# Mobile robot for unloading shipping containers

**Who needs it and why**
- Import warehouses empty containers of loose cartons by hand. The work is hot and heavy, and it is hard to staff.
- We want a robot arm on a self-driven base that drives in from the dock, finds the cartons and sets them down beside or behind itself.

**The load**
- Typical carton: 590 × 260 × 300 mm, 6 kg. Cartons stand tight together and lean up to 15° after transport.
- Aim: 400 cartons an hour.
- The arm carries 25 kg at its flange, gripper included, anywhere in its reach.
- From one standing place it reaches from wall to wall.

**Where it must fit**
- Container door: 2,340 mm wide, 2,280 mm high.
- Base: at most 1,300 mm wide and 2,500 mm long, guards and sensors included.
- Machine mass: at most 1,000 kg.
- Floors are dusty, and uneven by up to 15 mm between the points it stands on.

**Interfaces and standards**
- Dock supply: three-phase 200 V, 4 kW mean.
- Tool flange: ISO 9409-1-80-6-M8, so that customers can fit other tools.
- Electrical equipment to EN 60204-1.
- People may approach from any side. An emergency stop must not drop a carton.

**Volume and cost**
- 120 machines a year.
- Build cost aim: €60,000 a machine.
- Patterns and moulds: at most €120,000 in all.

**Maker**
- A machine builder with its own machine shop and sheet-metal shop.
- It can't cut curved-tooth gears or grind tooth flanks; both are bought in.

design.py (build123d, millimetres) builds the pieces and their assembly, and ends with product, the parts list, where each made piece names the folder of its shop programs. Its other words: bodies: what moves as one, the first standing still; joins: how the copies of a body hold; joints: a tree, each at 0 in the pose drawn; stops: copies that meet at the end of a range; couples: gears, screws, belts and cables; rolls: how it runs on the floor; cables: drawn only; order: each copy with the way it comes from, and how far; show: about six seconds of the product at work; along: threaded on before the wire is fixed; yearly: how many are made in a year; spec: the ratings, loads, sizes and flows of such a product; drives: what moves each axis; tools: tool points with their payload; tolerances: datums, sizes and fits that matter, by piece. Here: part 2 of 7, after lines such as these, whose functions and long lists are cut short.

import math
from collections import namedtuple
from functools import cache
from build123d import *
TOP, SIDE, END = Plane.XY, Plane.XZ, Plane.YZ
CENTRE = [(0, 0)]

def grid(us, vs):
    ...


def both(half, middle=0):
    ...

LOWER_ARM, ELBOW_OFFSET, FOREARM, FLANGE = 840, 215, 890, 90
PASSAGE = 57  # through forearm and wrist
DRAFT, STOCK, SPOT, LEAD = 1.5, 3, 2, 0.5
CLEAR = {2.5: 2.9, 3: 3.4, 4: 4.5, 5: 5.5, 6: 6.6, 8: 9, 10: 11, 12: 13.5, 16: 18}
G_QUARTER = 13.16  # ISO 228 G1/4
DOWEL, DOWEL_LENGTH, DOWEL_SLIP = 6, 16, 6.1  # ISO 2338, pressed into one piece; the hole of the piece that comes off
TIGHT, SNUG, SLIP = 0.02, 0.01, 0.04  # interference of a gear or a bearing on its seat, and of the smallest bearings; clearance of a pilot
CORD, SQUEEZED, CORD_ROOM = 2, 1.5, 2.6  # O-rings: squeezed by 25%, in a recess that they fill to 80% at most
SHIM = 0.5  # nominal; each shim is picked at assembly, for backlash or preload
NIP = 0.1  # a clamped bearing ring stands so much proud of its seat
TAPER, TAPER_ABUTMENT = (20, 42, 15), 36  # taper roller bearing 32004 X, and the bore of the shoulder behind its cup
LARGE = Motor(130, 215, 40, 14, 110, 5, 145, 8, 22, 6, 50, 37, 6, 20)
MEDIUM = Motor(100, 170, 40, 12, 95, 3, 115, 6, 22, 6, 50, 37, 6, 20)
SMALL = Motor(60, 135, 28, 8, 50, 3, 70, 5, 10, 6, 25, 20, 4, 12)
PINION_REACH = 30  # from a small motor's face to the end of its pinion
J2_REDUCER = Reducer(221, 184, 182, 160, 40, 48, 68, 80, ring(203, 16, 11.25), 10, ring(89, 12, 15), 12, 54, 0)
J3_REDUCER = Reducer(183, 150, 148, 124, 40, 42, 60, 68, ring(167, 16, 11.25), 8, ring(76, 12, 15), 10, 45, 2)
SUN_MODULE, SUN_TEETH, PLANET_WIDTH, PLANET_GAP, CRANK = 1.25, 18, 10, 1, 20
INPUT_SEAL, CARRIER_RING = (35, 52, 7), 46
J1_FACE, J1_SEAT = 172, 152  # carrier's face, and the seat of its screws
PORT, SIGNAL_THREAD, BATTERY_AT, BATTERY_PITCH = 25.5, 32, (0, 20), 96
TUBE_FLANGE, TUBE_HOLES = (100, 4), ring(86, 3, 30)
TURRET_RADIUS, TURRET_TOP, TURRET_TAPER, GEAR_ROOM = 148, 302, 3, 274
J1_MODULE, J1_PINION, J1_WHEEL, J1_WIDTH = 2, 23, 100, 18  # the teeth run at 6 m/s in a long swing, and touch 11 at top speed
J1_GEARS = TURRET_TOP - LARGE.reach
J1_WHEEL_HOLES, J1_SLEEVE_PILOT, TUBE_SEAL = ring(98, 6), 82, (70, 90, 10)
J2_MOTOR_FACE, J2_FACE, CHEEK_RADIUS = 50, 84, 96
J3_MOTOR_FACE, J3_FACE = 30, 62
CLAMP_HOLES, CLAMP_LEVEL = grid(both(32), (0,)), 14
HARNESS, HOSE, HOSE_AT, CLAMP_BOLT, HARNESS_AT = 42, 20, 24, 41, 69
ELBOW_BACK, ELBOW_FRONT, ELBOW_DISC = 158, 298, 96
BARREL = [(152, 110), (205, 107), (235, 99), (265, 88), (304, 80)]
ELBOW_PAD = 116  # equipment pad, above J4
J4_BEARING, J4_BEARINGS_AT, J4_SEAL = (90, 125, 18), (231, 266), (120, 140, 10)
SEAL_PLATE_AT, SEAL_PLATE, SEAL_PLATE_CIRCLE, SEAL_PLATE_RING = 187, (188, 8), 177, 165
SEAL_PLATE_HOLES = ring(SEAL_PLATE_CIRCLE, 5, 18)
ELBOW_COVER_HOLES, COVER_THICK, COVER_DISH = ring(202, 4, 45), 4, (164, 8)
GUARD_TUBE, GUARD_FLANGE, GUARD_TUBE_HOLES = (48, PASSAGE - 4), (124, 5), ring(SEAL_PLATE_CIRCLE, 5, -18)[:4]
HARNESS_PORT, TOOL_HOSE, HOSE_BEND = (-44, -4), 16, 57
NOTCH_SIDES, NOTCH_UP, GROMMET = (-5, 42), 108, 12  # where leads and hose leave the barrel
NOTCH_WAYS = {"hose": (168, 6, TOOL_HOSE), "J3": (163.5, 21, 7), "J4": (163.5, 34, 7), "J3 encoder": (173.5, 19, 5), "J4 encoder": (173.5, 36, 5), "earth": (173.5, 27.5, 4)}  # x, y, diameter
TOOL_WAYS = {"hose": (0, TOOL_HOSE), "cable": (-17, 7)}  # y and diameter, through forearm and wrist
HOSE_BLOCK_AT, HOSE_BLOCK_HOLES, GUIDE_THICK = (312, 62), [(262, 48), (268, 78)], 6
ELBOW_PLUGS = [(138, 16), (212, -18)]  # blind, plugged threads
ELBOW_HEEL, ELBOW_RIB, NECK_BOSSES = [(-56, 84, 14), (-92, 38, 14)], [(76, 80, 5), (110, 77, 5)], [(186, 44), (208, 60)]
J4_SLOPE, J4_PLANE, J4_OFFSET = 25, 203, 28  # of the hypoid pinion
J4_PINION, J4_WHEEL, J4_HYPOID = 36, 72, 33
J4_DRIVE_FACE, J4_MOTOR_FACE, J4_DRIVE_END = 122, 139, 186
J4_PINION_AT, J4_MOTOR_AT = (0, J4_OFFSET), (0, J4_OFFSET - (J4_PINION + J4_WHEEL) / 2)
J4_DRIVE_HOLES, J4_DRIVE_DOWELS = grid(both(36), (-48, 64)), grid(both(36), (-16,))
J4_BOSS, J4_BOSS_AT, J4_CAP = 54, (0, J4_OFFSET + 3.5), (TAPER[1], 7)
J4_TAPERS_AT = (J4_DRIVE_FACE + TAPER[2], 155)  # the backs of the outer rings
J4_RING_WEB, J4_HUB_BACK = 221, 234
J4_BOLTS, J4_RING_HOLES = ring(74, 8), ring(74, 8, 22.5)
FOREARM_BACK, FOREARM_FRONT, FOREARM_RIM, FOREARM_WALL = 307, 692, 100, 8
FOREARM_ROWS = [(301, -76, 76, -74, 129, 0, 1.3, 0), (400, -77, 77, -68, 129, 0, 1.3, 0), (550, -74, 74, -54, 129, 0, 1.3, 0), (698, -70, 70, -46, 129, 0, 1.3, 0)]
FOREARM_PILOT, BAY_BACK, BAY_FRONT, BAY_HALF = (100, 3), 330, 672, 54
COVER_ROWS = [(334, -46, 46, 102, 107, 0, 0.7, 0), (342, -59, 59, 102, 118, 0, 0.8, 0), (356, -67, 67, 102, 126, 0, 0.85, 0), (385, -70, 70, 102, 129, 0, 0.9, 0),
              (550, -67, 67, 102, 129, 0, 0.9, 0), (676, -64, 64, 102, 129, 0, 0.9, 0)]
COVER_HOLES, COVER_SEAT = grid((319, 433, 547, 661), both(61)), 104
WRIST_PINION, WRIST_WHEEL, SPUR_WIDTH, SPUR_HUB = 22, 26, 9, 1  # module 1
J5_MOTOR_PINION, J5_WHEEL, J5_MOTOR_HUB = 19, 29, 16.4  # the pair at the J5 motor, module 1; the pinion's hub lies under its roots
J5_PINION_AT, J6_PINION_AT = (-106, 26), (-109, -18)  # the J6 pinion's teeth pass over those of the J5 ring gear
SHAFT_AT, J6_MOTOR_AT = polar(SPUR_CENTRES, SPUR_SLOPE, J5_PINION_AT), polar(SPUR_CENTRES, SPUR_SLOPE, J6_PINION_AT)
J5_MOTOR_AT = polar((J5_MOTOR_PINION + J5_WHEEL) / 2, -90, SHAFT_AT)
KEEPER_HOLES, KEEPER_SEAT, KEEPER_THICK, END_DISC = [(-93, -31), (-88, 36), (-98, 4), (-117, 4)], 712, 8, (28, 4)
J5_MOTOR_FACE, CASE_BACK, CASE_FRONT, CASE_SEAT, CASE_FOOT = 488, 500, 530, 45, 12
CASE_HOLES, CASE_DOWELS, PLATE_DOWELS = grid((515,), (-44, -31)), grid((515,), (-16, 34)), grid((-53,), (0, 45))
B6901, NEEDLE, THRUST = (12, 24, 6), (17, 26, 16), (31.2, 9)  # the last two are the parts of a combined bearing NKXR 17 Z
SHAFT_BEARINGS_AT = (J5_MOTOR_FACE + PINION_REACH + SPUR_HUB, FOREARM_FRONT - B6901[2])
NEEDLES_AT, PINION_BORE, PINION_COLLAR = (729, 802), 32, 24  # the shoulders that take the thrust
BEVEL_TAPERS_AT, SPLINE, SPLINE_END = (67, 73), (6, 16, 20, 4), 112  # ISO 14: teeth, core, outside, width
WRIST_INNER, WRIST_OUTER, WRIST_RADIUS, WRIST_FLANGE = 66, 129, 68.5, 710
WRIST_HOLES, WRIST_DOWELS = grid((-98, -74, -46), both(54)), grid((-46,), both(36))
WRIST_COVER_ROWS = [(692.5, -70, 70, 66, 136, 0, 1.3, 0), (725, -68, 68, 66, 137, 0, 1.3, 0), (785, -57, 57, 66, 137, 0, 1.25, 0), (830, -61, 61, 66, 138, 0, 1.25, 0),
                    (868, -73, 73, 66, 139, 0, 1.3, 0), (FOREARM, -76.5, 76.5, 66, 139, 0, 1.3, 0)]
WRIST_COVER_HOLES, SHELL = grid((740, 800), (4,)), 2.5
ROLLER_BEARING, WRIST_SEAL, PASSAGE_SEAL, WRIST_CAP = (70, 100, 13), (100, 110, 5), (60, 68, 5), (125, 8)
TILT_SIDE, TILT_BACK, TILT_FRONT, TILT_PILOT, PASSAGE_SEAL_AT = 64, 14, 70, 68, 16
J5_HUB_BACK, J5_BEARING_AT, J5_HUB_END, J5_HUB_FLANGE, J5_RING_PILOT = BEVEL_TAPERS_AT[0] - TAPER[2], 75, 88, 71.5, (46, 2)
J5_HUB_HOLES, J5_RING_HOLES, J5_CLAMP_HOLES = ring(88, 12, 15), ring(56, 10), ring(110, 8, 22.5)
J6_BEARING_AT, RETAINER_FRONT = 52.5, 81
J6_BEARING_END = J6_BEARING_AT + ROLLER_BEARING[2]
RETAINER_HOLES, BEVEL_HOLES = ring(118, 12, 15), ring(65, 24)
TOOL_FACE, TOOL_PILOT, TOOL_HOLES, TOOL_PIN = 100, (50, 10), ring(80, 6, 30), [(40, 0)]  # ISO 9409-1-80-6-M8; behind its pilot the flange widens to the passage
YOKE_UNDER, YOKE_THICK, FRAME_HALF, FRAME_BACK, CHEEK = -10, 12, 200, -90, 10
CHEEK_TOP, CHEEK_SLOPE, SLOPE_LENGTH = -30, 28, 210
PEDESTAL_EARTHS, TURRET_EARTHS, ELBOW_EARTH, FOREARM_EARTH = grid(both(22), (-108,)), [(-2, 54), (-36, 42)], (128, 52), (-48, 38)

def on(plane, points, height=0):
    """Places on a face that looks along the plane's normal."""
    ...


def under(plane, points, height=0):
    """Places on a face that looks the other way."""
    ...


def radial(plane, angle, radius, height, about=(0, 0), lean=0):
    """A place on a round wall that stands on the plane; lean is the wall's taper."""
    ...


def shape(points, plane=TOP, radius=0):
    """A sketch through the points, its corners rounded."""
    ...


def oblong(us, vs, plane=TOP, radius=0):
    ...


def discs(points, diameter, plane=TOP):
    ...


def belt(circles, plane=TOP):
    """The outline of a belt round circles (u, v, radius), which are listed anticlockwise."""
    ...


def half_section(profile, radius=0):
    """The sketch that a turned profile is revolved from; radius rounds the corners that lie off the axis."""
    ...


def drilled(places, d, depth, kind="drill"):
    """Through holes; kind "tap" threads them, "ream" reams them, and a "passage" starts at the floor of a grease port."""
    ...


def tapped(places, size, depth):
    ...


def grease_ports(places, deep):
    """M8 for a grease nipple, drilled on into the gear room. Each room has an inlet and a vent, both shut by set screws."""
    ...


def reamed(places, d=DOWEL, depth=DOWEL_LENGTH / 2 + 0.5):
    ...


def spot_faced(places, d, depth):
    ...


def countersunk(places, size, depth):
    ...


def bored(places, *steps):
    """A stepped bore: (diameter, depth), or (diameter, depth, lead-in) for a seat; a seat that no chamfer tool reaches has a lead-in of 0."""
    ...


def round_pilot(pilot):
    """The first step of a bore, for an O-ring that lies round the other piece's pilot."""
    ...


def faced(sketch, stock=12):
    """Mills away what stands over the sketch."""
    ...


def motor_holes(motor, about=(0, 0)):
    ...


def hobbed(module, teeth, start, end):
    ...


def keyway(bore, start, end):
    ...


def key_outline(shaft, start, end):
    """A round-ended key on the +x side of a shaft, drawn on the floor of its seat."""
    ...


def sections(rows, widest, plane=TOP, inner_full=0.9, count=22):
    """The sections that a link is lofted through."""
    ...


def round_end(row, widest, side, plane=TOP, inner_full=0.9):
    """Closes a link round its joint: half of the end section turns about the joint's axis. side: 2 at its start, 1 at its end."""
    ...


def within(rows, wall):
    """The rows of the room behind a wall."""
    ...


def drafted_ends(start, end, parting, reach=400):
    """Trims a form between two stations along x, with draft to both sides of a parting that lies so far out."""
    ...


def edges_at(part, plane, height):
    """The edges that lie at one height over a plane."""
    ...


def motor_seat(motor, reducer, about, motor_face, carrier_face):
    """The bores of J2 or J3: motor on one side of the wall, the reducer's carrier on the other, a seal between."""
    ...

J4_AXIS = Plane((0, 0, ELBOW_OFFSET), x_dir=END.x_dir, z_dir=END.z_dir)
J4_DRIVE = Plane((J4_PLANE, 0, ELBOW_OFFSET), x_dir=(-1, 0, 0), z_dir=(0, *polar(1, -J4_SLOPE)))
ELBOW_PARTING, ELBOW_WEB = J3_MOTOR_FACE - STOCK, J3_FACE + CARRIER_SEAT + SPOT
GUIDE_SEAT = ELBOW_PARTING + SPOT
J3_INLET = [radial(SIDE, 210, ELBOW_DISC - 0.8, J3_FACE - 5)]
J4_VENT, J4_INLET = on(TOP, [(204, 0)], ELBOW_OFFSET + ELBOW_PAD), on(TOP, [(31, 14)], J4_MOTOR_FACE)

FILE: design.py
@cache
def elbow_form():
    barrel_side = Plane((0, 0, ELBOW_OFFSET), x_dir=SIDE.x_dir, z_dir=SIDE.z_dir)
    with BuildPart() as barrel:
        loft(sections([(x, -r, r, -r, r, 0, 0.52, 0) for x, r in BARREL], ELBOW_PARTING, barrel_side, 0.68, 9))
        loft([oblong((140, 262), (-74, 56), TOP.offset(ELBOW_OFFSET + 56), 12), oblong((140, 208), (-48, 40), TOP.offset(ELBOW_OFFSET + ELBOW_PAD + 6), 8)])  # equipment pad
        ridge = ELBOW_OFFSET + ELBOW_PAD + 4
        extrude(shape([(-ELBOW_PARTING, ridge), (-ELBOW_PARTING - 100, ridge - 2), (-ELBOW_PARTING, ridge + 30), (100 - ELBOW_PARTING, ridge - 2)], END), amount=300, mode=Mode.SUBTRACT)
        drafted_ends(ELBOW_BACK - 5, ELBOW_FRONT + 5, ELBOW_PARTING)
    with BuildPart() as drive_boss:
        corner = lambda across, out: tuple(J4_DRIVE.from_local_coords((0, across, out)))[1:]
        low = corner(-60, J4_DRIVE_FACE + STOCK)
        extrude(shape([(-ELBOW_PARTING - 2, low[1] - 4), low, corner(76, J4_DRIVE_FACE + STOCK), corner(76, 30), (-ELBOW_PARTING - 2, ELBOW_OFFSET)], END.offset(140)), amount=130)
        drafted_ends(ELBOW_BACK - 4, J4_PLANE + 49, ELBOW_PARTING)
    with BuildPart() as web:
        extrude(belt([(0, 0, ELBOW_DISC), (140, -38, 50), (252, 62, 38), *ELBOW_HEEL], SIDE.offset(ELBOW_PARTING)), amount=ELBOW_WEB - ELBOW_PARTING, taper=2)
        fillet(edges_at(web, SIDE, ELBOW_WEB), 8)
    with BuildPart() as neck:  # from the web up into the barrel
        extrude(shape([(160, 8), (250, 48), (290, 118), (290, 200), (160, 200)], SIDE.offset(ELBOW_PARTING), 24), amount=50, taper=4)
        fillet(edges_at(neck, SIDE, ELBOW_PARTING + 50), 7)
    with BuildPart() as lug:
        extrude(belt([(124, 96, 26), (180, 96, 26)], SIDE.offset(ELBOW_PARTING)), amount=58, taper=3)
        fillet(edges_at(lug, SIDE, ELBOW_PARTING + 58), 8)
    with BuildPart() as form:
        add([barrel.part, web.part])
        add(neck.part)
        add(lug.part)
        fillet([e for e in edges_at(form, SIDE, ELBOW_WEB) if web.part.is_inside(e.position_at(0.5)) and any(other.part.is_inside(e.position_at(0.5)) for other in (neck, lug))], 3)
        loft([shape([(161, 44), (262, 132), (262, 215), (161, 215)], SIDE.offset(72), 14), shape([(164, 150), (204, 178), (204, 215), (164, 215)], SIDE.offset(105), 10)])  # skirt
        extrude(belt(ELBOW_RIB, SIDE.offset(ELBOW_WEB - 2)), amount=8, taper=15)
        extrude(discs(NECK_BOSSES, 20, SIDE.offset(ELBOW_PARTING + 49)), amount=4, taper=20)
        add(drive_boss.part)
    return form.part


@cache
def elbow_room():
    seat = J4_BEARINGS_AT[0] - 2 - STOCK
    with BuildPart() as room:
        profile = [(0, ELBOW_BACK - 6), (SEAL_PLATE[0] - 6, ELBOW_BACK - 6), (SEAL_PLATE[0] - 6, SEAL_PLATE_AT - STOCK, 2), (157, SEAL_PLATE_AT - STOCK), (157, seat, 3), (109, seat), (109, ELBOW_FRONT + 6), (0, ELBOW_FRONT + 6)]
        revolve(J4_AXIS.location * half_section(profile), Axis(J4_AXIS.origin, J4_AXIS.z_dir))
    return room.part


def j4_gear_room():
    return belt([(*J4_PINION_AT, J4_WHEEL / 2 + 2.5), (*J4_MOTOR_AT, J4_PINION / 2 + 3)], J4_DRIVE.offset(J4_DRIVE_FACE - 16))


def hose_notch():
    return oblong(NOTCH_SIDES, (-130, -70), J4_AXIS.offset(SEAL_PLATE_BACK - 1), 8.5)


def barrel_back():
    return oblong((-130, 160), (ELBOW_OFFSET - 91, 360), END.offset(ELBOW_BACK))


def j4_drive_seat():
    return oblong(both(60), (-70, 86), J4_DRIVE.offset(J4_DRIVE_FACE))


def guide_seat():
    return oblong((246, 310), (32, 94), SIDE.offset(GUIDE_SEAT), 10.5)


def make_elbow_housing():
    with BuildPart() as elbow:
        add(elbow_form())
        add(elbow_room(), mode=Mode.SUBTRACT)
        extrude(barrel_back(), amount=-8, mode=Mode.SUBTRACT)
        faced(oblong(both(120), (0, 360), END.offset(ELBOW_FRONT)))
        faced(oblong((140, 240), both(70), TOP.offset(ELBOW_OFFSET + ELBOW_PAD)))
        rear, front, mouth = *J4_BEARINGS_AT, ELBOW_BACK - 6
        bored(under(J4_AXIS, CENTRE, mouth), (SEAL_PLATE[0] + 2, ELBOW_BACK - mouth), (SEAL_PLATE[0], SEAL_PLATE_AT - mouth, LEAD),
              (SEAL_PLATE_RING + 2 * CORD, SEAL_PLATE_AT + SQUEEZED - mouth), (163, rear - 2 - mouth), (J4_BEARING[1] - TIGHT, rear + J4_BEARING[2] - mouth, LEAD))
        extrude(hose_notch(), amount=-30, mode=Mode.SUBTRACT)
        bored(on(J4_AXIS, CENTRE, ELBOW_FRONT), (J4_SEAL[1], J4_SEAL[2] + 1, LEAD), (J4_BEARING[1] - TIGHT, ELBOW_FRONT - front, LEAD), (115, ELBOW_FRONT - rear - J4_BEARING[2] + 1))
        tapped(under(J4_AXIS, SEAL_PLATE_HOLES, SEAL_PLATE_AT), 4, 9)
        tapped(under(J4_AXIS, ELBOW_COVER_HOLES, ELBOW_BACK), 4, 9)
        faced(j4_drive_seat(), 5)
        faced(j4_gear_room(), 17)
        drilled(on(J4_DRIVE, [J4_PINION_AT], J4_DRIVE_FACE - 16), 25, 38)
        tapped(on(J4_DRIVE, J4_DRIVE_HOLES, J4_DRIVE_FACE), 6, 15)
        reamed(on(J4_DRIVE, J4_DRIVE_DOWELS, J4_DRIVE_FACE))
        motor_seat(MEDIUM, J3_REDUCER, (0, 0), J3_MOTOR_FACE, J3_FACE)
        extrude(guide_seat(), amount=-SPOT, mode=Mode.SUBTRACT)
        tapped(under(SIDE, HOSE_BLOCK_HOLES, GUIDE_SEAT), 6, 14)
        spot_faced(on(SIDE, ELBOW_PLUGS, ELBOW_WEB), 20, SPOT)
        tapped(on(SIDE, ELBOW_PLUGS, ELBOW_WEB - SPOT), G_QUARTER, 15)
        tapped(under(SIDE, [ELBOW_EARTH], ELBOW_PARTING), 6, 13)
        grease_ports(J3_INLET, ELBOW_DISC - 20)
        grease_ports(J4_VENT, 36)
    return elbow.part


@cache
def forearm_form():
    with BuildPart() as form:
        loft(sections(FOREARM_ROWS, 0, SIDE, 0.58, 9))
        rim, collar = FOREARM_RIM + STOCK, BAY_FRONT - STOCK
        extrude(shape([(280, -rim), (collar, -rim), (collar + 1, -140), (280, -140)]), amount=100, both=True, mode=Mode.SUBTRACT)  # the cover's place
        drafted_ends(FOREARM_BACK - 5, FOREARM_FRONT + 5, 0)
    return form.part


def bay_mouth():
    return oblong((BAY_BACK + 4, BAY_FRONT - STOCK - 1), both(BAY_HALF), SIDE.offset(FOREARM_RIM - 16), 12)


@cache
def forearm_room():
    with BuildPart() as room:
        loft(sections(within(FOREARM_ROWS, FOREARM_WALL), 0, SIDE, 0.58, 9))
        extrude(oblong((BAY_BACK, BAY_FRONT - STOCK), (14 - FOREARM_RIM, 100), radius=5), amount=100, both=True, mode=Mode.INTERSECT)
        extrude(oblong((CASE_BACK + 4, CASE_FRONT - 4), (-CASE_SEAT - STOCK, 110)), amount=100, both=True, mode=Mode.SUBTRACT)  # middle wall
        extrude(bay_mouth(), amount=16 + STOCK)
        extrude(discs(CENTRE, PASSAGE - 2 * STOCK, END.offset(FOREARM_BACK - 6)), amount=FOREARM_FRONT - FOREARM_BACK + 12)
        extrude(discs(CENTRE, PASSAGE + 1, END.offset(CASE_BACK)), amount=CASE_FRONT - CASE_BACK)
    return room.part


def j6_motor_seat():
    return oblong((BAY_FRONT - 24, BAY_FRONT), both(BAY_HALF - 1), SIDE.offset(53), 8.5)


def case_seat():
    return oblong((CASE_BACK - 8, CASE_FRONT + 8), both(BAY_HALF - 1), SIDE.offset(CASE_SEAT), 8.5)


FOREARM_TIE = (-48, -38)


def make_forearm():
    with BuildPart() as forearm:
        add(forearm_form())
        add(forearm_room(), mode=Mode.SUBTRACT)
        extrude(oblong(both(200), both(200), END.offset(FOREARM_BACK)), amount=FOREARM_FRONT - FOREARM_BACK, mode=Mode.INTERSECT)
        faced(oblong((280, BAY_FRONT), both(100), SIDE.offset(FOREARM_RIM)), 40)
        faced(j6_motor_seat(), 60)
        faced(case_seat(), STOCK + 1)
        bored(under(END, CENTRE, FOREARM_BACK), (FOREARM_PILOT[0], FOREARM_PILOT[1], LEAD), (PASSAGE, BAY_BACK - FOREARM_BACK + 1))
        drilled(under(END, J4_BOLTS, FOREARM_BACK + FOREARM_PILOT[1]), 8, BAY_BACK - FOREARM_BACK - FOREARM_PILOT[1], "tap")
        drilled(under(END, [FOREARM_EARTH, FOREARM_TIE], FOREARM_BACK), 6, BAY_BACK - FOREARM_BACK, "tap")
        wall = FOREARM_FRONT - BAY_FRONT
        bored(on(END, CENTRE, FOREARM_FRONT), (PASSAGE, wall + STOCK + 1))
        bored(on(END, [J6_MOTOR_AT], FOREARM_FRONT), (SMALL.pilot, wall + 1, LEAD))
        bored(on(END, [SHAFT_AT], FOREARM_FRONT), (B6901[1] - SNUG, B6901[2], LEAD), (20, wall + 1))
        drilled(on(END, motor_holes(SMALL, J6_MOTOR_AT), FOREARM_FRONT), SMALL.screw, wall, "tap")
        tapped(on(END, WRIST_HOLES, FOREARM_FRONT), 6, 14)
        reamed(on(END, WRIST_DOWELS, FOREARM_FRONT))
        tapped(on(SIDE, COVER_HOLES, FOREARM_RIM), 4, 8)
        tapped(on(SIDE, CASE_HOLES, CASE_SEAT), 6, 15)
        reamed(on(SIDE, CASE_DOWELS, CASE_SEAT))
    return forearm.part


WRIST_PARTING, KEEPER_BACK = WRIST_INNER - STOCK, KEEPER_SEAT - KEEPER_THICK
WRIST_INLET, WRIST_VENT = on(SIDE, [(826, J5_PINION_AT[1])], WRIST_OUTER), [radial(END, 0, 65.2, 36)]
SPUR_PORT, SPUR_PORT_UP = [(FOREARM_FRONT + 8, -86)], 62.6
SPUR_INLET, SPUR_VENT = under(TOP, SPUR_PORT, -SPUR_PORT_UP), on(TOP, SPUR_PORT, SPUR_PORT_UP)


@cache
def wrist_form():
    high = WRIST_OUTER + STOCK - WRIST_PARTING
    with BuildPart() as flange:
        half = [(-35, 62), (-WRIST_PARTING, 63), (-108, 62), (-WRIST_OUTER - STOCK, 42)]
        extrude(shape(half + [(y, -z) for y, z in half[::-1]], END.offset(FOREARM_FRONT - 10)), amount=40)
        drafted_ends(FOREARM_FRONT - 4, WRIST_FLANGE + 2, WRIST_PARTING)
    with BuildPart() as form:
        with BuildSketch(SIDE.offset(WRIST_PARTING)) as plan:
            with Locations((FOREARM, 0)):
                Circle(WRIST_RADIUS)
            add(oblong((FOREARM_FRONT + 4, FOREARM), (-42, 47)))
            fillet([v for v in plan.vertices() if FOREARM - WRIST_RADIUS < v.X < FOREARM - 20], 30)
        extrude(amount=high, taper=1.2)
        add(flange.part)
    return form.part


@cache
def wrist_room():
    with BuildPart() as room:
        profile = [(0, WRIST_PARTING), (84, WRIST_PARTING), (86, J5_HUB_END + STOCK), (WRIST_CAP[0] - 8, J5_HUB_END + STOCK, 3), (WRIST_CAP[0] - 6, WRIST_OUTER + STOCK), (0, WRIST_OUTER + STOCK)]
        revolve(on(SIDE, [(FOREARM, 0)])[0] * half_section(profile), Axis((FOREARM, 0, 0), SIDE.z_dir))
        extrude(oblong((726, 812), (-30, 35), SIDE.offset(WRIST_PARTING), 14), amount=24, taper=6)  # lightening pocket
    return room.part


def keeper_circles(clear=0):
    return [(*J6_PINION_AT, PINION_BORE / 2 - 0.5 + clear), (*KEEPER_HOLES[0], 7 + clear), (*KEEPER_HOLES[1], 7 + clear), (*J5_PINION_AT, PINION_BORE / 2 - 0.5 + clear)]


def spur_room():
    j6_pinion, screw, _, j5_pinion = keeper_circles(1.7)
    return belt([j6_pinion, screw, (*J6_MOTOR_AT, WRIST_WHEEL / 2 + 2), (*SHAFT_AT, WRIST_PINION / 2 + 2), j5_pinion], END.offset(KEEPER_BACK))


def keeper_room():
    return belt(keeper_circles(1.5), END.offset(KEEPER_SEAT))


def wrist_inner_face():
    return oblong((WRIST_FLANGE + 8, 980), both(90), SIDE.offset(WRIST_INNER))


def wrist_screw_seat(side):
    return oblong((WRIST_FLANGE, WRIST_FLANGE + 16), (-140, -20), TOP.offset(48 * side))


def make_wrist_housing():
    axis, pinions = [(FOREARM, 0)], [J5_PINION_AT, J6_PINION_AT]
    with BuildPart() as housing:
        add(wrist_form())
        add(wrist_room(), mode=Mode.SUBTRACT)
        split(bisect_by=END.offset(FOREARM_FRONT))
        faced(oblong((680, 980), both(90), SIDE.offset(WRIST_OUTER)))
        extrude(wrist_inner_face(), amount=-STOCK, mode=Mode.SUBTRACT)
        bored(under(SIDE, axis, WRIST_INNER), (WRIST_SEAL[1], WRIST_SEAL[2], LEAD), (104, WRIST_SEAL[2] + 1))
        bored(on(SIDE, axis, WRIST_OUTER), (WRIST_CAP[0], WRIST_OUTER - J5_HUB_END - SHIM, LEAD), (ROLLER_BEARING[1], WRIST_OUTER - J5_BEARING_AT + SHIM, LEAD),
              (90, WRIST_OUTER - WRIST_INNER - WRIST_SEAL[2] + 1))
        tapped(on(SIDE, [(FOREARM + u, v) for u, v in J5_CLAMP_HOLES], J5_HUB_END + SHIM), 4, 9)
        extrude(spur_room(), amount=FOREARM_FRONT - KEEPER_BACK, mode=Mode.SUBTRACT)
        extrude(keeper_room(), amount=-KEEPER_THICK, mode=Mode.SUBTRACT)
        seats = NEEDLES_AT[1] + NEEDLE[2]
        bored(under(END, pinions, KEEPER_SEAT), (PINION_BORE, NEEDLES_AT[1] - KEEPER_SEAT, LEAD), (NEEDLE[1] - TIGHT, seats - KEEPER_SEAT, 0))
        drilled(under(END, pinions, seats), 20, 24)
        tapped(under(END, KEEPER_HOLES, KEEPER_SEAT), 5, 14)
        grease_ports(WRIST_INLET + SPUR_VENT, 18)
        grease_ports(SPUR_INLET, 32)
        for side in (-1, 1):
            faced(wrist_screw_seat(side), 20 * side)
        drilled(under(END, WRIST_HOLES, FOREARM_FRONT), CLEAR[6], WRIST_FLANGE - FOREARM_FRONT)
        tapped(on(SIDE, WRIST_COVER_HOLES, WRIST_OUTER), 4, 9)
        reamed(under(END, WRIST_DOWELS, FOREARM_FRONT), DOWEL_SLIP)
    return housing.part


@cache
def tilt_form():
    out = TILT_SIDE + 4
    with BuildPart() as ear:
        extrude(belt([(0, 0, 51), (40, 0, 52)], SIDE.offset(20)), amount=60)
        extrude(shape([(TILT_BACK, -29), (-60, -30.5), (-60, 1.5 - out), (TILT_BACK, -out)]), amount=60, both=True, mode=Mode.INTERSECT)
    with BuildPart() as form:
        extrude(belt([(0, 0, 65.5), (8 - out, 44, 8), (8 - out, -44, 8)], END.offset(TILT_BACK)), amount=TILT_FRONT + STOCK - TILT_BACK, taper=1.2)
        add(ear.part)
        revolve(END.location * half_section([(0, 24), (85, 24), (89, 90), (0, 90)], 4), Axis.X, mode=Mode.SUBTRACT)
    return form.part


def make_tilting_body():
    with BuildPart() as body:
        add(tilt_form())
        faced(oblong(both(90), both(90), END.offset(TILT_FRONT)))
        faced(oblong(both(90), both(90), SIDE.offset(TILT_SIDE)))
        seal = TILT_FRONT - PASSAGE_SEAL_AT
        bored(on(END, CENTRE, TILT_FRONT), round_pilot(ROLLER_BEARING[1]), (ROLLER_BEARING[1], TILT_FRONT - J6_BEARING_AT + SHIM, LEAD), (94, seal - PASSAGE_SEAL[2]),
              (PASSAGE_SEAL[1], seal, LEAD), (PASSAGE_SEAL[0] + 1, TILT_FRONT - TILT_BACK + 1))
        grease_ports(WRIST_VENT, 20)
        tapped(on(END, RETAINER_HOLES, TILT_FRONT), 4, 10)
        bored(on(SIDE, CENTRE, TILT_SIDE), round_pilot(TILT_PILOT), (TILT_PILOT, 28, LEAD))
        tapped(on(SIDE, J5_HUB_HOLES, TILT_SIDE), 4, 9.5)
    return body.part


# ================================================================ Covers and clamps, printed


def make_forearm_cover():
    with BuildPart() as cover:
        half = [(FOREARM_BACK + 3, 72), (400, 73), (BAY_FRONT - 0.5, 66.5)]
        extrude(shape(half + [(x, -z) for x, z in half[::-1]], SIDE.offset(FOREARM_RIM), 3), amount=COVER_SEAT - FOREARM_RIM)
        loft(sections(COVER_ROWS, COVER_ROWS[0][3], SIDE, count=36))
        split(bisect_by=END.offset(BAY_FRONT - 0.5), keep=Keep.BOTTOM)
        room = [(348, -48, 48, 98, 116, 0, 0.9, 0), (366, -55, 55, 98, 123, 0, 1.1, 0), (400, -55, 55, 98, 125, 0, 1.25, 0), (BAY_FRONT + 2, -55, 55, 98, 125, 0, 1.25, 0)]
        loft(sections(room, 98, SIDE, count=24), mode=Mode.SUBTRACT)
        spot_faced(on(SIDE, COVER_HOLES[2:], COVER_SEAT + 30), 8.5, 30)
        drilled(on(SIDE, COVER_HOLES, COVER_SEAT), 5, COVER_SEAT - FOREARM_RIM)
    return cover.part


def make_wrist_cover():
    room = [(x - (x < 700), *rest) for x, *rest in within(WRIST_COVER_ROWS, SHELL)]
    with BuildPart() as inside:
        loft(sections(room, WRIST_INNER - 1, SIDE, count=14))
        round_end(room[-1], WRIST_INNER - 1, 1, SIDE)
        extrude(discs(WRIST_COVER_HOLES, 16, SIDE.offset(WRIST_OUTER)), amount=12, mode=Mode.SUBTRACT)
    with BuildPart() as cover:
        loft(sections(WRIST_COVER_ROWS, WRIST_INNER, SIDE, count=14))
        round_end(WRIST_COVER_ROWS[-1], WRIST_INNER, 1, SIDE)
        add(inside.part, mode=Mode.SUBTRACT)
        spot_faced(on(SIDE, WRIST_COVER_HOLES, WRIST_OUTER + COVER_THICK + 10), 9, 10)
        drilled(on(SIDE, WRIST_COVER_HOLES, WRIST_OUTER + COVER_THICK), CLEAR[4], COVER_THICK)
    return cover.part


HARNESS_ENTRY = Plane((*HARNESS_PORT, 0), z_dir=(0.3, 0.42, 1))


def make_elbow_cover():
    with BuildPart() as cover:
        with BuildSketch() as plan:
            Circle(108)
            add(oblong(both(120), (-89, 120)), mode=Mode.INTERSECT)
            fillet([v for v in plan.vertices() if v.Y < -80], 12)
        extrude(amount=-COVER_THICK)
        fillet(edges_at(cover, TOP, -COVER_THICK), 2)
        wide, deep = COVER_DISH  # room for the hose's bend
        revolve(half_section([(0, -COVER_THICK), (wide + 4, -COVER_THICK), (wide + 4 - 2 * deep, -COVER_THICK - deep), (0, -COVER_THICK - deep)]), Axis.Z)
        extrude(discs(CENTRE, HARNESS + 10, HARNESS_ENTRY), amount=30, both=True)  # the harness's collar
        split(bisect_by=TOP, keep=Keep.BOTTOM)
        revolve(half_section([(0, 0), (wide, 0), (wide - 2 * deep, -deep), (0, -deep)]), Axis.Z, mode=Mode.SUBTRACT)
        extrude(discs(CENTRE, HARNESS + 2, HARNESS_ENTRY), amount=40, both=True, mode=Mode.SUBTRACT)
        drilled(on(TOP, ELBOW_COVER_HOLES), CLEAR[4], COVER_THICK)
    return cover.part


def clamp_grooves():
    for at, d in ((HOSE_AT, HOSE), (HARNESS_AT, HARNESS)):
        extrude(discs([(at, CLAMP_LEVEL)], d - 0.5, END), amount=60, both=True, mode=Mode.SUBTRACT)  # squeezes it


CLAMP_EAR, CLAMP_CAP = 6, CLAMP_LEVEL + 26

def make_clamp_saddle():
    with BuildPart() as saddle:
        extrude(shape([(8, 0), (36, 0), (46, -13), (95, -13), (95, CLAMP_LEVEL), (8, CLAMP_LEVEL)], END), amount=22, both=True)
        extrude(belt([(*CLAMP_HOLES[0], 10), (*CLAMP_HOLES[1], 10), (0, 24, 12)]), amount=CLAMP_EAR)
        extrude(oblong(both(18), (-20, 8), radius=4), amount=CLAMP_EAR, mode=Mode.SUBTRACT)
        clamp_grooves()
        drilled(on(TOP, CLAMP_HOLES, CLAMP_EAR), CLEAR[6], CLAMP_EAR)
        spot_faced(on(TOP, [(0, CLAMP_BOLT)], CLAMP_LEVEL), 7, 18)  # for a heat-set insert
    return saddle.part


def make_clamp_cap():
    with BuildPart() as cap:
        extrude(shape([(8, CLAMP_LEVEL), (95, CLAMP_LEVEL), (95, CLAMP_CAP - 12), (83, CLAMP_CAP), (20, CLAMP_CAP), (8, CLAMP_CAP - 12)], END), amount=22, both=True)
        fillet([e for e in cap.edges().filter_by(Axis.X) if e.center().Z > CLAMP_LEVEL + 1], 10)
        clamp_grooves()
        drilled(on(TOP, [(0, CLAMP_BOLT)], CLAMP_CAP), CLEAR[6], CLAMP_CAP - CLAMP_LEVEL)
    return cap.part


# ================================================================ Gears, shafts, hubs and gear cases
# The dowelled faces of J4 drive housing, J5 motor plate and wrist housing, and the flanges of the three small motors, take flange sealant
# So do the J4 hub under its ring gear and the J5 hub on the tilting body, round each screw hole

J1_WEB = J1_GEARS + 8
CENTRE_GEAR = [(J1_SLEEVE_PILOT, J1_GEARS, LEAD), (J1_MODULE * (J1_WHEEL + 2), J1_GEARS, 1), (J1_MODULE * (J1_WHEEL + 2), J1_GEARS + J1_WIDTH, 1),
               (172, J1_GEARS + J1_WIDTH, 1), (172, J1_WEB, 3), (J1_SLEEVE_PILOT, J1_WEB, LEAD)]


def make_j1_centre_gear():
    with BuildPart() as gear:
        revolve(half_section(CENTRE_GEAR), Axis.Z)
        hobbed(J1_MODULE, J1_WHEEL, J1_GEARS, J1_GEARS + J1_WIDTH)
        drilled(on(TOP, J1_WHEEL_HOLES, J1_WEB), CLEAR[6], J1_WEB - J1_GEARS)
    return gear.part


Gear = namedtuple("Gear", "module teeth bore hub hub_length width")
J1_MOTOR_GEAR = Gear(J1_MODULE, J1_PINION, LARGE.shaft, 38, 25, 20)
J1_PINION_END = LARGE.shoulder + J1_MOTOR_GEAR.hub_length + J1_MOTOR_GEAR.width
PINION_SOCKET = (18, PINION_REACH - SMALL.shoulder - SPUR_WIDTH)
SOCKET_DEPTH, SOCKET_SLOT = SMALL.reach + 1 - SMALL.shoulder, SMALL.key_end + 1 - SMALL.shoulder
J4_MOTOR_GEAR = Gear(1, J4_PINION, SMALL.shaft, *PINION_SOCKET, SPUR_WIDTH)
J4_GEAR = Gear(1, J4_WHEEL, TAPER[0], 30, 4, 10)
J5_MOTOR_GEAR = Gear(1, J5_MOTOR_PINION, SMALL.shaft, J5_MOTOR_HUB, PINION_SOCKET[1], SPUR_WIDTH)
J5_GEAR = Gear(1, J5_WHEEL, SMALL.shaft, 16, SPUR_HUB, SPUR_WIDTH)
WRIST_MOTOR_GEAR = Gear(1, WRIST_PINION, SMALL.shaft, *PINION_SOCKET, SPUR_WIDTH)
WRIST_SHAFT_GEAR = Gear(1, WRIST_PINION, SMALL.shaft, 16, SPUR_HUB, SPUR_WIDTH)
WRIST_GEAR = Gear(1, WRIST_WHEEL, SMALL.shaft, 16, SPUR_HUB, SPUR_WIDTH)


def gear_blank(gear):
    tip, top = gear.module * (gear.teeth + 2), gear.hub_length + gear.width
    return [(gear.bore, 0, 0.3), (gear.hub, 0), (gear.hub, gear.hub_length), (tip, gear.hub_length, LEAD), (tip, top, LEAD), (gear.bore, top, 0.3)]


def keyed_gear(gear):
    with BuildPart() as part:
        revolve(half_section(gear_blank(gear)), Axis.Z)
        hobbed(gear.module, gear.teeth, gear.hub_length, gear.hub_length + gear.width)
        keyway(gear.bore, 0, gear.hub_length + gear.width)
    return part.part


def make_j1_pinion():
    return keyed_gear(J1_MOTOR_GEAR)


def socket_blank(gear):
    return [*gear_blank(gear)[:-1], (0, gear.hub_length + gear.width), (0, SOCKET_DEPTH), (gear.bore, SOCKET_DEPTH)]


def socket_pinion(gear):
    """Slides onto a small motor's keyed shaft. A screw in the shaft's end draws it against the shoulder, so that no force passes the motor's bearings."""
    length = gear.hub_length + gear.width
    with BuildPart() as pinion:
        revolve(half_section(socket_blank(gear)), Axis.Z)
        hobbed(gear.module, gear.teeth, gear.hub_length, length)
        keyway(gear.bore, 0, SOCKET_SLOT)
        countersunk(on(TOP, CENTRE, length), SMALL.end_screw, length - SOCKET_DEPTH)
    return pinion.part


def make_j4_motor_pinion():
    return socket_pinion(J4_MOTOR_GEAR)


def make_j5_motor_pinion():
    return socket_pinion(J5_MOTOR_GEAR)


def make_wrist_motor_pinion():
    return socket_pinion(WRIST_MOTOR_GEAR)


def make_j4_gear_wheel():
    return keyed_gear(J4_GEAR)


def make_j5_gear_wheel():
    return keyed_gear(J5_GEAR)


def make_wrist_pinion():
    return keyed_gear(WRIST_SHAFT_GEAR)


@cache
def make_wrist_gear_wheel():
    return keyed_gear(WRIST_GEAR)


J2_SUN_END = J2_FACE - J2_MOTOR_FACE + J2_REDUCER.length + 2 * PLANET_GAP + PLANET_WIDTH
J3_SUN_END = J3_FACE - J3_MOTOR_FACE + J3_REDUCER.length + 2 * PLANET_GAP + PLANET_WIDTH
SUN_WIDTH, SUN_RUN_OUT, SOCKET_KEYWAY = 2 * PLANET_GAP + PLANET_WIDTH, 8, 40


def input_blank(end):
    tip, shank, socket, start, teeth = SUN_MODULE * (SUN_TEETH + 2), 19, INPUT_SEAL[0], LARGE.shoulder, end - SUN_WIDTH
    return [(LARGE.shaft, start, LEAD), (socket, start, LEAD), (socket, 56), (shank, 70), (shank, teeth - SUN_RUN_OUT), (tip, teeth), (tip, end, 1),
            (CLEAR[6], end), (CLEAR[6], LARGE.reach + 2), (LARGE.shaft, LARGE.reach + 2)]


def input_pinion(end):
    """Sits on the motor's shaft, and reaches through the reducer to its three planet gears."""
    with BuildPart() as pinion:
        revolve(half_section(input_blank(end)), Axis.Z)
        hobbed(SUN_MODULE, SUN_TEETH, end - SUN_WIDTH - SUN_RUN_OUT, end)
        keyway(LARGE.shaft, LARGE.shoulder, SOCKET_KEYWAY)
    return pinion.part


def make_j2_input_pinion():
    return input_pinion(J2_SUN_END)


def make_j3_input_pinion():
    return input_pinion(J3_SUN_END)


SPUR_LENGTH = SPUR_HUB + SPUR_WIDTH
SHAFT_STEPS = [SHAFT_BEARINGS_AT[0] - SPUR_LENGTH, SHAFT_BEARINGS_AT[0], SHAFT_BEARINGS_AT[0] + B6901[2], SHAFT_BEARINGS_AT[1], FOREARM_FRONT, FOREARM_FRONT + SPUR_LENGTH]
SHAFT_KEYS = [both(4, sum(SHAFT_STEPS[:2]) / 2), both(4, sum(SHAFT_STEPS[4:]) / 2)]
GEAR_SEAT, JOURNAL, SHAFT_BAR = SMALL.shaft + TIGHT, B6901[0] + SNUG, 14
DRIVE_SHAFT = [(0, SHAFT_STEPS[0]), (GEAR_SEAT, SHAFT_STEPS[0], LEAD), (GEAR_SEAT, SHAFT_STEPS[1]), (JOURNAL, SHAFT_STEPS[1], 0.3), (JOURNAL, SHAFT_STEPS[2]), (SHAFT_BAR, SHAFT_STEPS[2]),
               (SHAFT_BAR, SHAFT_STEPS[3]), (JOURNAL, SHAFT_STEPS[3]), (JOURNAL, SHAFT_STEPS[4], 0.3), (GEAR_SEAT, SHAFT_STEPS[4]), (GEAR_SEAT, SHAFT_STEPS[5], LEAD), (0, SHAFT_STEPS[5])]


def make_j5_drive_shaft():
    with BuildPart() as shaft:
        revolve(half_section(DRIVE_SHAFT), Axis.Z)
        for ends in SHAFT_KEYS:
            faced(key_outline(SMALL.shaft, *ends))
    return shaft.part


CABLE_TUBE = [(64, J1_FACE - TUBE_FLANGE[1], 1), (TUBE_FLANGE[0] - 0.1, J1_FACE - TUBE_FLANGE[1], LEAD), (TUBE_FLANGE[0] - 0.1, J1_FACE), (TUBE_SEAL[0], J1_FACE),
              (TUBE_SEAL[0], TURRET_TOP - 4, 1), (64, TURRET_TOP - 4, 1)]


def make_cable_tube():
    with BuildPart() as tube:
        revolve(half_section(CABLE_TUBE), Axis.Z)
        countersunk(under(TOP, TUBE_HOLES, J1_FACE - TUBE_FLANGE[1]), 4, TUBE_FLANGE[1])
    return tube.part


J4_SHOULDER, J4_HUB_FRONT = J4_BEARINGS_AT[1] + J4_BEARING[2] + SHIM, FOREARM_BACK + FOREARM_PILOT[1]
J4_HUB = [(PASSAGE, J4_HUB_BACK, LEAD), (J4_BEARING[0] + TIGHT, J4_HUB_BACK, 1), (J4_BEARING[0] + TIGHT, J4_SHOULDER), (100, J4_SHOULDER), (100, J4_SHOULDER + 2), (J4_SEAL[0], J4_SHOULDER + 2, 1),
          (J4_SEAL[0], ELBOW_FRONT + 1), (148, ELBOW_FRONT + 1, LEAD), (148, FOREARM_BACK - 0.5, LEAD), (FOREARM_PILOT[0] - SLIP, FOREARM_BACK - 0.5),
          (FOREARM_PILOT[0] - SLIP, J4_HUB_FRONT, LEAD), (PASSAGE, J4_HUB_FRONT, LEAD)]


def make_j4_hub():
    with BuildPart() as hub:
        revolve(half_section(J4_HUB), Axis.Z)
        drilled(under(TOP, J4_BOLTS, J4_HUB_BACK), CLEAR[8], J4_HUB_FRONT - J4_HUB_BACK)
        tapped(under(TOP, J4_RING_HOLES, J4_HUB_BACK), 5, 13)
    return hub.part


SEAL_PLATE_BACK = SEAL_PLATE_AT - SEAL_PLATE[1]
J4_SEAL_PLATE = [(WRIST_SEAL[1], SEAL_PLATE_BACK, LEAD), (SEAL_PLATE[0] - 0.1, SEAL_PLATE_BACK, LEAD), (SEAL_PLATE[0] - 0.1, SEAL_PLATE_AT, LEAD), (104, SEAL_PLATE_AT, LEAD),
                 (104, SEAL_PLATE_BACK + WRIST_SEAL[2]), (WRIST_SEAL[1], SEAL_PLATE_BACK + WRIST_SEAL[2])]


def make_j4_seal_plate():
    with BuildPart() as plate:
        revolve(half_section(J4_SEAL_PLATE), Axis.Z)
        drilled(under(TOP, SEAL_PLATE_HOLES, SEAL_PLATE_BACK), CLEAR[4], SEAL_PLATE[1])
        drilled(under(TOP, GUARD_TUBE_HOLES, SEAL_PLATE_BACK), 4, SEAL_PLATE[1], "tap")
    return plate.part


GUARD_BACK = SEAL_PLATE_BACK - GUARD_FLANGE[1]


def make_j4_guard_tube():
    """Stands still inside ring gear, hub and forearm, so that hose and leads touch nothing that turns. Its four ears centre it in the barrel."""
    (bore, outer), (flange, thick), throat, end = GUARD_TUBE, GUARD_FLANGE, J4_RING_WEB - 15, BAY_BACK + 3
    with BuildPart() as tube:
        with BuildSketch(SIDE) as section:
            add(half_section([(flange, GUARD_BACK), (flange, SEAL_PLATE_BACK), (WRIST_SEAL[1] + 2, SEAL_PLATE_BACK), (WRIST_SEAL[1] + 2, GUARD_BACK + SHELL), (86, GUARD_BACK + SHELL),
                              (outer, throat + 2), (outer, end), (bore, end), (bore, throat), (82, GUARD_BACK)]))
            fillet([v for v in section.vertices() if v.Y in (GUARD_BACK, throat) and v.X < flange / 2], 8)
            fillet(section.vertices().group_by(Axis.Y)[-1], 1)
        revolve(axis=Axis.Z)
        extrude([belt([(u * 0.62, v * 0.62, 9), (u, v, 5.3)], TOP.offset(GUARD_BACK)).face() - discs(CENTRE, flange - 4, TOP.offset(GUARD_BACK)) for u, v in GUARD_TUBE_HOLES], amount=thick)
        drilled(under(TOP, GUARD_TUBE_HOLES, GUARD_BACK), CLEAR[4], thick)
    return tube.part


def j4_drive_outline():
    return oblong(both(44), (-58, 73), TOP.offset(J4_DRIVE_FACE), 8)


def j4_drive_boss():
    return discs([J4_BOSS_AT], J4_BOSS, TOP.offset(J4_MOTOR_FACE))


def make_j4_drive_housing():
    plate = J4_MOTOR_FACE - J4_DRIVE_FACE
    with BuildPart() as housing:
        extrude(j4_drive_outline(), amount=plate)
        extrude(j4_drive_boss(), amount=J4_DRIVE_END - J4_MOTOR_FACE)
        bored(under(TOP, [J4_PINION_AT], J4_DRIVE_FACE), (TAPER[1] - TIGHT, TAPER[2], LEAD), (TAPER_ABUTMENT, J4_TAPERS_AT[1] - J4_DRIVE_FACE + 1))
        bored(on(TOP, [J4_PINION_AT], J4_DRIVE_END), (TAPER[1] - TIGHT, J4_DRIVE_END - J4_TAPERS_AT[1], LEAD))
        bored(on(TOP, [J4_MOTOR_AT], J4_MOTOR_FACE), (SMALL.pilot, plate + 0.5, LEAD))
        grease_ports(J4_INLET, plate)
        drilled(under(TOP, motor_holes(SMALL, J4_MOTOR_AT), J4_DRIVE_FACE), SMALL.screw, plate, "tap")
        drilled(under(TOP, J4_DRIVE_HOLES, J4_DRIVE_FACE), CLEAR[6], plate)
        reamed(under(TOP, J4_DRIVE_DOWELS, J4_DRIVE_FACE), DOWEL_SLIP)
    return housing.part


CASE_SIDES, CASE_TOP = (-22, 53), 117
CASE_PORTS, CASE_RELIEF = on(SIDE, grid((CASE_BACK + 11,), (5, 25)), CASE_TOP), 7


def case_outline():
    foot = CASE_SEAT + CASE_FOOT
    return shape([(-CASE_SEAT, -52), (-CASE_SEAT, CASE_SIDES[1]), (-CASE_TOP, CASE_SIDES[1]), (-CASE_TOP, CASE_SIDES[0]), (-foot, CASE_SIDES[0]), (-foot, -52)], END.offset(CASE_BACK), 4)


def case_pocket():
    return belt([(*SHAFT_AT, J5_WHEEL / 2 + 1.5), (*J5_MOTOR_AT, J5_MOTOR_PINION / 2 + 2)], END.offset(SHAFT_BEARINGS_AT[0]))


def case_relief():
    """Lets the J6 motor be drawn back off its pilot and tilted out, with the J5 drive in place."""
    return oblong((-CASE_TOP - 10, -60), (CASE_SIDES[0] - 10, 17), END.offset(CASE_FRONT - CASE_RELIEF), 8.5)


def make_j5_gear_case():
    with BuildPart() as case:
        extrude(case_outline(), amount=CASE_FRONT - CASE_BACK)
        extrude(case_pocket(), amount=CASE_BACK - SHAFT_BEARINGS_AT[0], mode=Mode.SUBTRACT)
        bored(under(END, [SHAFT_AT], SHAFT_BEARINGS_AT[0]), (B6901[1] - SNUG, B6901[2] + 0.3, LEAD), (20, CASE_FRONT - SHAFT_BEARINGS_AT[0] + 0.5))
        tapped(under(END, motor_holes(SMALL, J5_MOTOR_AT), CASE_BACK), SMALL.screw, 11)
        reamed(under(END, PLATE_DOWELS, CASE_BACK))
        drilled(under(SIDE, CASE_HOLES, CASE_SEAT), CLEAR[6], CASE_FOOT)
        reamed(under(SIDE, CASE_DOWELS, CASE_SEAT), DOWEL_SLIP)
        faced(case_relief())
        grease_ports(CASE_PORTS[:1], 26)
        grease_ports(CASE_PORTS[1:], 20)
    return case.part


def motor_plate_outline():
    return oblong((-CASE_TOP, -CASE_SEAT - 1), CASE_SIDES, END.offset(J5_MOTOR_FACE), 4)


def make_j5_motor_plate():
    thick = CASE_BACK - J5_MOTOR_FACE
    with BuildPart() as plate:
        extrude(motor_plate_outline(), amount=thick)
        bored(under(END, [J5_MOTOR_AT], J5_MOTOR_FACE), (SMALL.pilot, SMALL.spigot + 1, LEAD), (28, thick + 0.5))
        drilled(under(END, motor_holes(SMALL, J5_MOTOR_AT), J5_MOTOR_FACE), CLEAR[SMALL.screw], thick)
        drilled(under(END, PLATE_DOWELS, J5_MOTOR_FACE), DOWEL_SLIP, thick, "ream")
    return plate.part


J5_HUB_NOSE = J5_HUB_END + J5_RING_PILOT[1]
CUP_SEAT, ROLLER_SEAT = TAPER[1] - TIGHT, ROLLER_BEARING[0] + SNUG
J5_HUB = [(CUP_SEAT, J5_HUB_BACK, LEAD), (TILT_PILOT - SLIP, J5_HUB_BACK, LEAD), (TILT_PILOT - SLIP, TILT_SIDE), (WRIST_SEAL[0], TILT_SIDE, LEAD), (WRIST_SEAL[0], J5_HUB_FLANGE, LEAD),
          (78, J5_HUB_FLANGE), (78, J5_BEARING_AT), (ROLLER_SEAT, J5_BEARING_AT), (ROLLER_SEAT, J5_HUB_END - NIP, LEAD), (J5_RING_PILOT[0] - SLIP, J5_HUB_END - NIP),
          (J5_RING_PILOT[0] - SLIP, J5_HUB_NOSE, 0.3), (CUP_SEAT, J5_HUB_NOSE, LEAD), (CUP_SEAT, BEVEL_TAPERS_AT[1]), (TAPER_ABUTMENT, BEVEL_TAPERS_AT[1]),
          (TAPER_ABUTMENT, BEVEL_TAPERS_AT[0]), (CUP_SEAT, BEVEL_TAPERS_AT[0])]
J5_HUB_SEAT = J5_HUB_FLANGE - 4


def make_j5_hub():
    with BuildPart() as hub:
        revolve(half_section(J5_HUB), Axis.Z)
        spot_faced(on(TOP, J5_HUB_HOLES, J5_HUB_FLANGE), 8, J5_HUB_FLANGE - J5_HUB_SEAT)
        drilled(on(TOP, J5_HUB_HOLES, J5_HUB_SEAT), CLEAR[4], J5_HUB_SEAT - TILT_SIDE)
        tapped(on(TOP, J5_RING_HOLES, J5_HUB_END - NIP), 5, 12)
    return hub.part


def clamp_ring_outline():
    return discs(CENTRE, WRIST_CAP[0] - 1) - discs(CENTRE, 88)


CLAMP_RING = 4


def make_j5_clamp_ring():
    with BuildPart() as clamp:
        extrude(clamp_ring_outline(), amount=CLAMP_RING)
        countersunk(on(TOP, J5_CLAMP_HOLES, CLAMP_RING), 4, CLAMP_RING)
    return clamp.part


RETAINER_BACK, J6_SEAL_AT = J6_BEARING_END + SHIM, RETAINER_FRONT - 0.5 - WRIST_SEAL[2]
J6_LAND = J6_SEAL_AT - 1.2
J6_RETAINER = [(92, RETAINER_BACK, LEAD), (ROLLER_BEARING[1] - SLIP, RETAINER_BACK, LEAD), (ROLLER_BEARING[1] - SLIP, TILT_FRONT), (127, TILT_FRONT, LEAD), (127, RETAINER_FRONT, LEAD),
               (WRIST_SEAL[1], RETAINER_FRONT, LEAD), (WRIST_SEAL[1], J6_SEAL_AT), (104, J6_SEAL_AT), (104, J6_SEAL_AT - 2), (92, J6_SEAL_AT - 2)]


def make_j6_retainer():
    with BuildPart() as retainer:
        revolve(half_section(J6_RETAINER), Axis.Z)
        drilled(on(TOP, RETAINER_HOLES, RETAINER_FRONT), CLEAR[4], RETAINER_FRONT - TILT_FRONT)
    return retainer.part


# The flange's sleeve centres the bevel wheel, and runs in the seal that keeps the grease out of the passage.
TOOL_FLANGE = [(PASSAGE, TILT_BACK + 1, LEAD), (PASSAGE_SEAL[0], TILT_BACK + 1, LEAD), (PASSAGE_SEAL[0], J6_BEARING_AT + NIP), (ROLLER_SEAT, J6_BEARING_AT + NIP, LEAD), (ROLLER_SEAT, J6_BEARING_END),
               (80, J6_BEARING_END), (80, J6_BEARING_END + 1.5), (90, J6_BEARING_END + 1.5, LEAD), (90, J6_LAND), (TOOL_FACE, J6_LAND, LEAD), (TOOL_FACE, FLANGE, LEAD),
               (TOOL_PILOT[0], FLANGE, LEAD), (TOOL_PILOT[0], FLANGE - TOOL_PILOT[1]), (PASSAGE, FLANGE - TOOL_PILOT[1])]


def make_tool_flange():
    with BuildPart() as flange:
        revolve(half_section(TOOL_FLANGE), Axis.Z)
        tapped(on(TOP, TOOL_HOLES, FLANGE), 8, 12)
        reamed(on(TOP, TOOL_PIN, FLANGE), 8)
        tapped(under(TOP, BEVEL_HOLES, J6_BEARING_AT + NIP), 2.5, 7)
    return flange.part


def washer_outline(outer, screw):
    return discs(CENTRE, outer) - discs(CENTRE, CLEAR[screw])


def flat(sketch, thick):
    with BuildPart() as plate:
        extrude(sketch, amount=thick)
    return plate.part


@cache
def make_end_disc():
    return flat(washer_outline(END_DISC[0], 6), END_DISC[1])


def keeper_outline():
    return belt(keeper_circles())


def make_bearing_keeper():
    """Takes the rearward thrust of both wrist pinions, with screws on both sides of each."""
    with BuildPart() as keeper:
        extrude(keeper_outline(), amount=KEEPER_THICK)
        drilled(under(TOP, [J5_PINION_AT, J6_PINION_AT]), NEEDLE[0] + 1, KEEPER_THICK)
        countersunk(under(TOP, KEEPER_HOLES), 5, KEEPER_THICK)
    return keeper.part


BEARING_SLEEVE = [(NEEDLE[1] - SNUG, KEEPER_SEAT, 0.3), (PINION_BORE - TIGHT, KEEPER_SEAT, 0.3), (PINION_BORE - TIGHT, NEEDLES_AT[0], 0.3), (NEEDLE[1] - SNUG, NEEDLES_AT[0], 0.3)]


@cache
def make_bearing_sleeve():
    """Holds a wrist pinion's rear bearing, and slides into the bore that the front one has passed through freely."""
    with BuildPart() as sleeve:
        revolve(half_section(BEARING_SLEEVE), Axis.Z)
    return sleeve.part


def washer_ring_outline():
    """Spreads the load of the J3 carrier's screws over the aluminium."""
    return discs(CENTRE, MEDIUM.pilot - 1) - discs(CENTRE, INPUT_SEAL[1] + 3) - discs(J3_REDUCER.carrier_holes, CLEAR[J3_REDUCER.carrier_screw])


def make_washer_ring():
    return flat(washer_ring_outline(), J3_REDUCER.washer)


DISC = (38, 3)


@cache
def make_clamping_disc():
    return flat(washer_outline(DISC[0], 6), DISC[1])


def notch_grommet_outline():
    """Each way is slit to the nearer edge, so that a lead goes in with its plug on."""
    back, front = ELBOW_BACK, SEAL_PLATE_BACK - 1
    plan = oblong((back, front), (NOTCH_SIDES[0] - 0.3, NOTCH_SIDES[1] + 0.3))
    for x, y, d in NOTCH_WAYS.values():
        plan -= discs([(x, y)], d) + oblong((x, front if front - x < x - back else back), both(0.5, y))
    return plan


def make_notch_grommet():
    return flat(notch_grommet_outline(), GROMMET)


def forearm_grommet_outline():
    """Hose and cable slide and turn in their ways."""
    plan = discs(CENTRE, PASSAGE + 0.6)
    for y, d in TOOL_WAYS.values():
        plan -= discs([(y, 0)], d + 1) + oblong((y, math.copysign(PASSAGE, y)), both(0.5))
    return plan


def make_forearm_grommet():
    return flat(forearm_grommet_outline(), GROMMET)


def hose_guide_outline():
    return belt([(*HOSE_BLOCK_HOLES[0], 10), (*HOSE_BLOCK_AT, 22), (*HOSE_BLOCK_HOLES[1], 10)]) - discs(HOSE_BLOCK_HOLES, 7) - discs([HOSE_BLOCK_AT], PORT)


def make_hose_guide():
    return flat(hose_guide_outline(), GUIDE_THICK)


# ================================================================ Gripper


def yoke_outline():
    half = [(FRAME_BACK, FRAME_HALF), (CHEEK_TOP, FRAME_HALF), (64, 50)]
    return shape(half + [(x, -y) for x, y in half[::-1]], TOP.offset(YOKE_UNDER), 3)
